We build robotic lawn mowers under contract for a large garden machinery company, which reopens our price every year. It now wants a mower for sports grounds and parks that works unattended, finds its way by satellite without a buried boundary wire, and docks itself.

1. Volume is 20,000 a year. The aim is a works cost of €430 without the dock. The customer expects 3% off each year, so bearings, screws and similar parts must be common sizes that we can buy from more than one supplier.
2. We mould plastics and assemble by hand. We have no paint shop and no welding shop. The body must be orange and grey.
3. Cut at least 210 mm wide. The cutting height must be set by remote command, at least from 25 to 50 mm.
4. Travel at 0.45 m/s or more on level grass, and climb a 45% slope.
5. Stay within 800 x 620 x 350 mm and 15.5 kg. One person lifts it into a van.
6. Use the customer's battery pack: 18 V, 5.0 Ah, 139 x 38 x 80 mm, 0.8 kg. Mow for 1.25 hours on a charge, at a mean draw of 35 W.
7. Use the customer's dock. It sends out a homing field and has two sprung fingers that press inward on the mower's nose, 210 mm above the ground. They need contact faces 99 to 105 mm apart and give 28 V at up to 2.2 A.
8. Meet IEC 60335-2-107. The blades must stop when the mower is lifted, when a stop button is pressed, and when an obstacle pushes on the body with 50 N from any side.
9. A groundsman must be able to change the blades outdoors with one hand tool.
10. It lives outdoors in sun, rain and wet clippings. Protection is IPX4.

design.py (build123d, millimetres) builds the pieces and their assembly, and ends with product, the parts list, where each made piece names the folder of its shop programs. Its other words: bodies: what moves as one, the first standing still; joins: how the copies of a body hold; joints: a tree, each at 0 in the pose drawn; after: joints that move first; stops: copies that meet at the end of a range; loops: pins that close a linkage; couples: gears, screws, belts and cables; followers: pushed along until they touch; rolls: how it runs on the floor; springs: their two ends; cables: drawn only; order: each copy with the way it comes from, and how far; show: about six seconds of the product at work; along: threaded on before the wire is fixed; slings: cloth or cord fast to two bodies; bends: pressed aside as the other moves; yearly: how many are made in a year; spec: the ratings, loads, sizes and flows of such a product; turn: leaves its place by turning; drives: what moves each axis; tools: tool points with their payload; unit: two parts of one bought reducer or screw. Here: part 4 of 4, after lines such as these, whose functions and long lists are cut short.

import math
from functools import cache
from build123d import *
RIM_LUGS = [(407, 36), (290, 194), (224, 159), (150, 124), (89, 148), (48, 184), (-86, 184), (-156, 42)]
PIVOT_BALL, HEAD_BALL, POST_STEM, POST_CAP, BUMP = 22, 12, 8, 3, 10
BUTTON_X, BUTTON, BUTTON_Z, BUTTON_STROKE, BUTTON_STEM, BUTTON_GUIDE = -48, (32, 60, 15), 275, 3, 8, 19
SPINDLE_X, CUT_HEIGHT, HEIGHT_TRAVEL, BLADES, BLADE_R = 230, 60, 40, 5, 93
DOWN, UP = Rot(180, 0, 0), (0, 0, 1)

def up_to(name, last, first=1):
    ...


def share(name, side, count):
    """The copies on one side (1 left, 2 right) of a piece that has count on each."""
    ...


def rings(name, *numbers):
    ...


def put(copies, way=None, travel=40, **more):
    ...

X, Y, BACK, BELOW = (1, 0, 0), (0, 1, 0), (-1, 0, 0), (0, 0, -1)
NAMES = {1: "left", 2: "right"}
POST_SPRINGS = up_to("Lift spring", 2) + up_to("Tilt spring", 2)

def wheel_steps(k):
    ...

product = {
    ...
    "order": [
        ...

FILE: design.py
        {"group": "upper chassis", "steps": [
            put("Upper chassis-1"), put(up_to("Socket seal", 2), UP), put(up_to("Loom socket", 2), UP), put(up_to("Socket nut", 2), BELOW),
            put(["Keypad-1", "Status lens-1"], UP), put("Hatch-1", UP), put("Hatch pin-1", Y, 70), put("Hatch washer-1", (0, -1, 0)),
            put("Button seal-1", UP), put("Button shim-1", UP), put("Button spring-1", UP), put("Stop button-1", UP), put("Button washer-1", BELOW), put("Button screw-1", BELOW),
            put("Antenna-1", BELOW, 90), put("@radio", BELOW, 120), put(up_to("Radio screw", 4), BELOW),
            *(put(f"@post {k}", UP, 50) for k in range(1, 5)), put(up_to("Lift cap", 2) + up_to("Tilt cap", 2), UP, 70), put(up_to("Cap screw", 8), UP), put(up_to("Post boot", 4), UP),
            put(up_to("Hall board", 4), BELOW), put(up_to("Sensor screw", 8), BELOW)]},
        put("Cord seal-1", UP, 80), put("@upper chassis", UP, 120),
        *({"group": f"{name} brush", "steps": [put(f"{name.title()} brush arm-1"), put([f"Wheel brush-{k}", f"Bristles-{k}"], BELOW), put(share("Brush screw", k, 2), UP)]} for k, name in NAMES.items()),
        put("@left brush", UP), put("@right brush", UP), put(up_to("Rim screw", 2 * len(RIM_LUGS)), UP),
        put("Spindle seal-1", BELOW), put("Disc hub-1", BELOW), put("Set screw-1", X),
        {"group": "disc", "steps": [put("Blade disc-1"), put(up_to("Blade insert", BLADES), UP), put(up_to("Blade", BLADES), BELOW), put(up_to("Blade screw", BLADES), BELOW)]},
        put("@disc", BELOW), put(up_to("Disc screw", 3), BELOW),
        {"group": "skid bearings", "steps": [put("Skid housing-1"), put(rings("Skid", 2), UP), put("Skid shim-1", BELOW), put(rings("Skid", 1), BELOW)]},
        put("@skid bearings", BELOW), put("Spindle washer-1", BELOW), put("Spindle screw-1", BELOW), put("Skid plate-1", BELOW), put("Skid cap-1", BELOW), put(up_to("Skid screw", 3), BELOW),
        *wheel_steps(1), *wheel_steps(2),
        {"group": "nose", "steps": [put(up_to("Charging strip", 2)), put("Nose cap-1", UP)]},
        {"group": "shell", "steps": [
            put("Shell-1"), put(up_to("Socket", 4), BELOW), put(up_to("Lamp board", 2), UP), put(up_to("Lamp lens", 2), UP), put(up_to("Lamp screw", 4), UP),
            put("@nose", UP, 100), put("Orange cover-1", UP, 100), put("Top panel-1", UP, 80), put(up_to("Cover screw", 11), BELOW),
            put("Front bumper-1", X, 120), put(up_to("Bumper screw", 4), BELOW)]},
        put(POST_SPRINGS, UP), put(up_to("Loom plug", 2), UP), put("@shell", UP, 240), put("Rear bumper-1", BACK, 80), put(up_to("Bumper screw", 7, 5), BELOW, 130),
    ],
    "show": [
        {"move": {"height": -25, "disc": 720}, "seconds": 1.5},
        {"light": True, "move": {"roll": 500, "disc": 4320}, "seconds": 2.5, "steady": True},
        {"move": {"shell.slide": -BUMP, "shell.turn": 0, "disc": 4680}, "seconds": 0.3},
        {"move": {"shell.slide": 0, "shell.turn": 0, "roll": 250, "left swivel": 180, "right swivel": -180, "disc": 6120}, "seconds": 1.5},
        {"move": {"height": 0, "stop": BUTTON_STROKE}, "seconds": 1},
    ],
    "spec": {"size": [560, 720, 320], "grams": 13800, "volts": 18, "watts": 35, "ip": 4, "run_hours": 1.25},
}
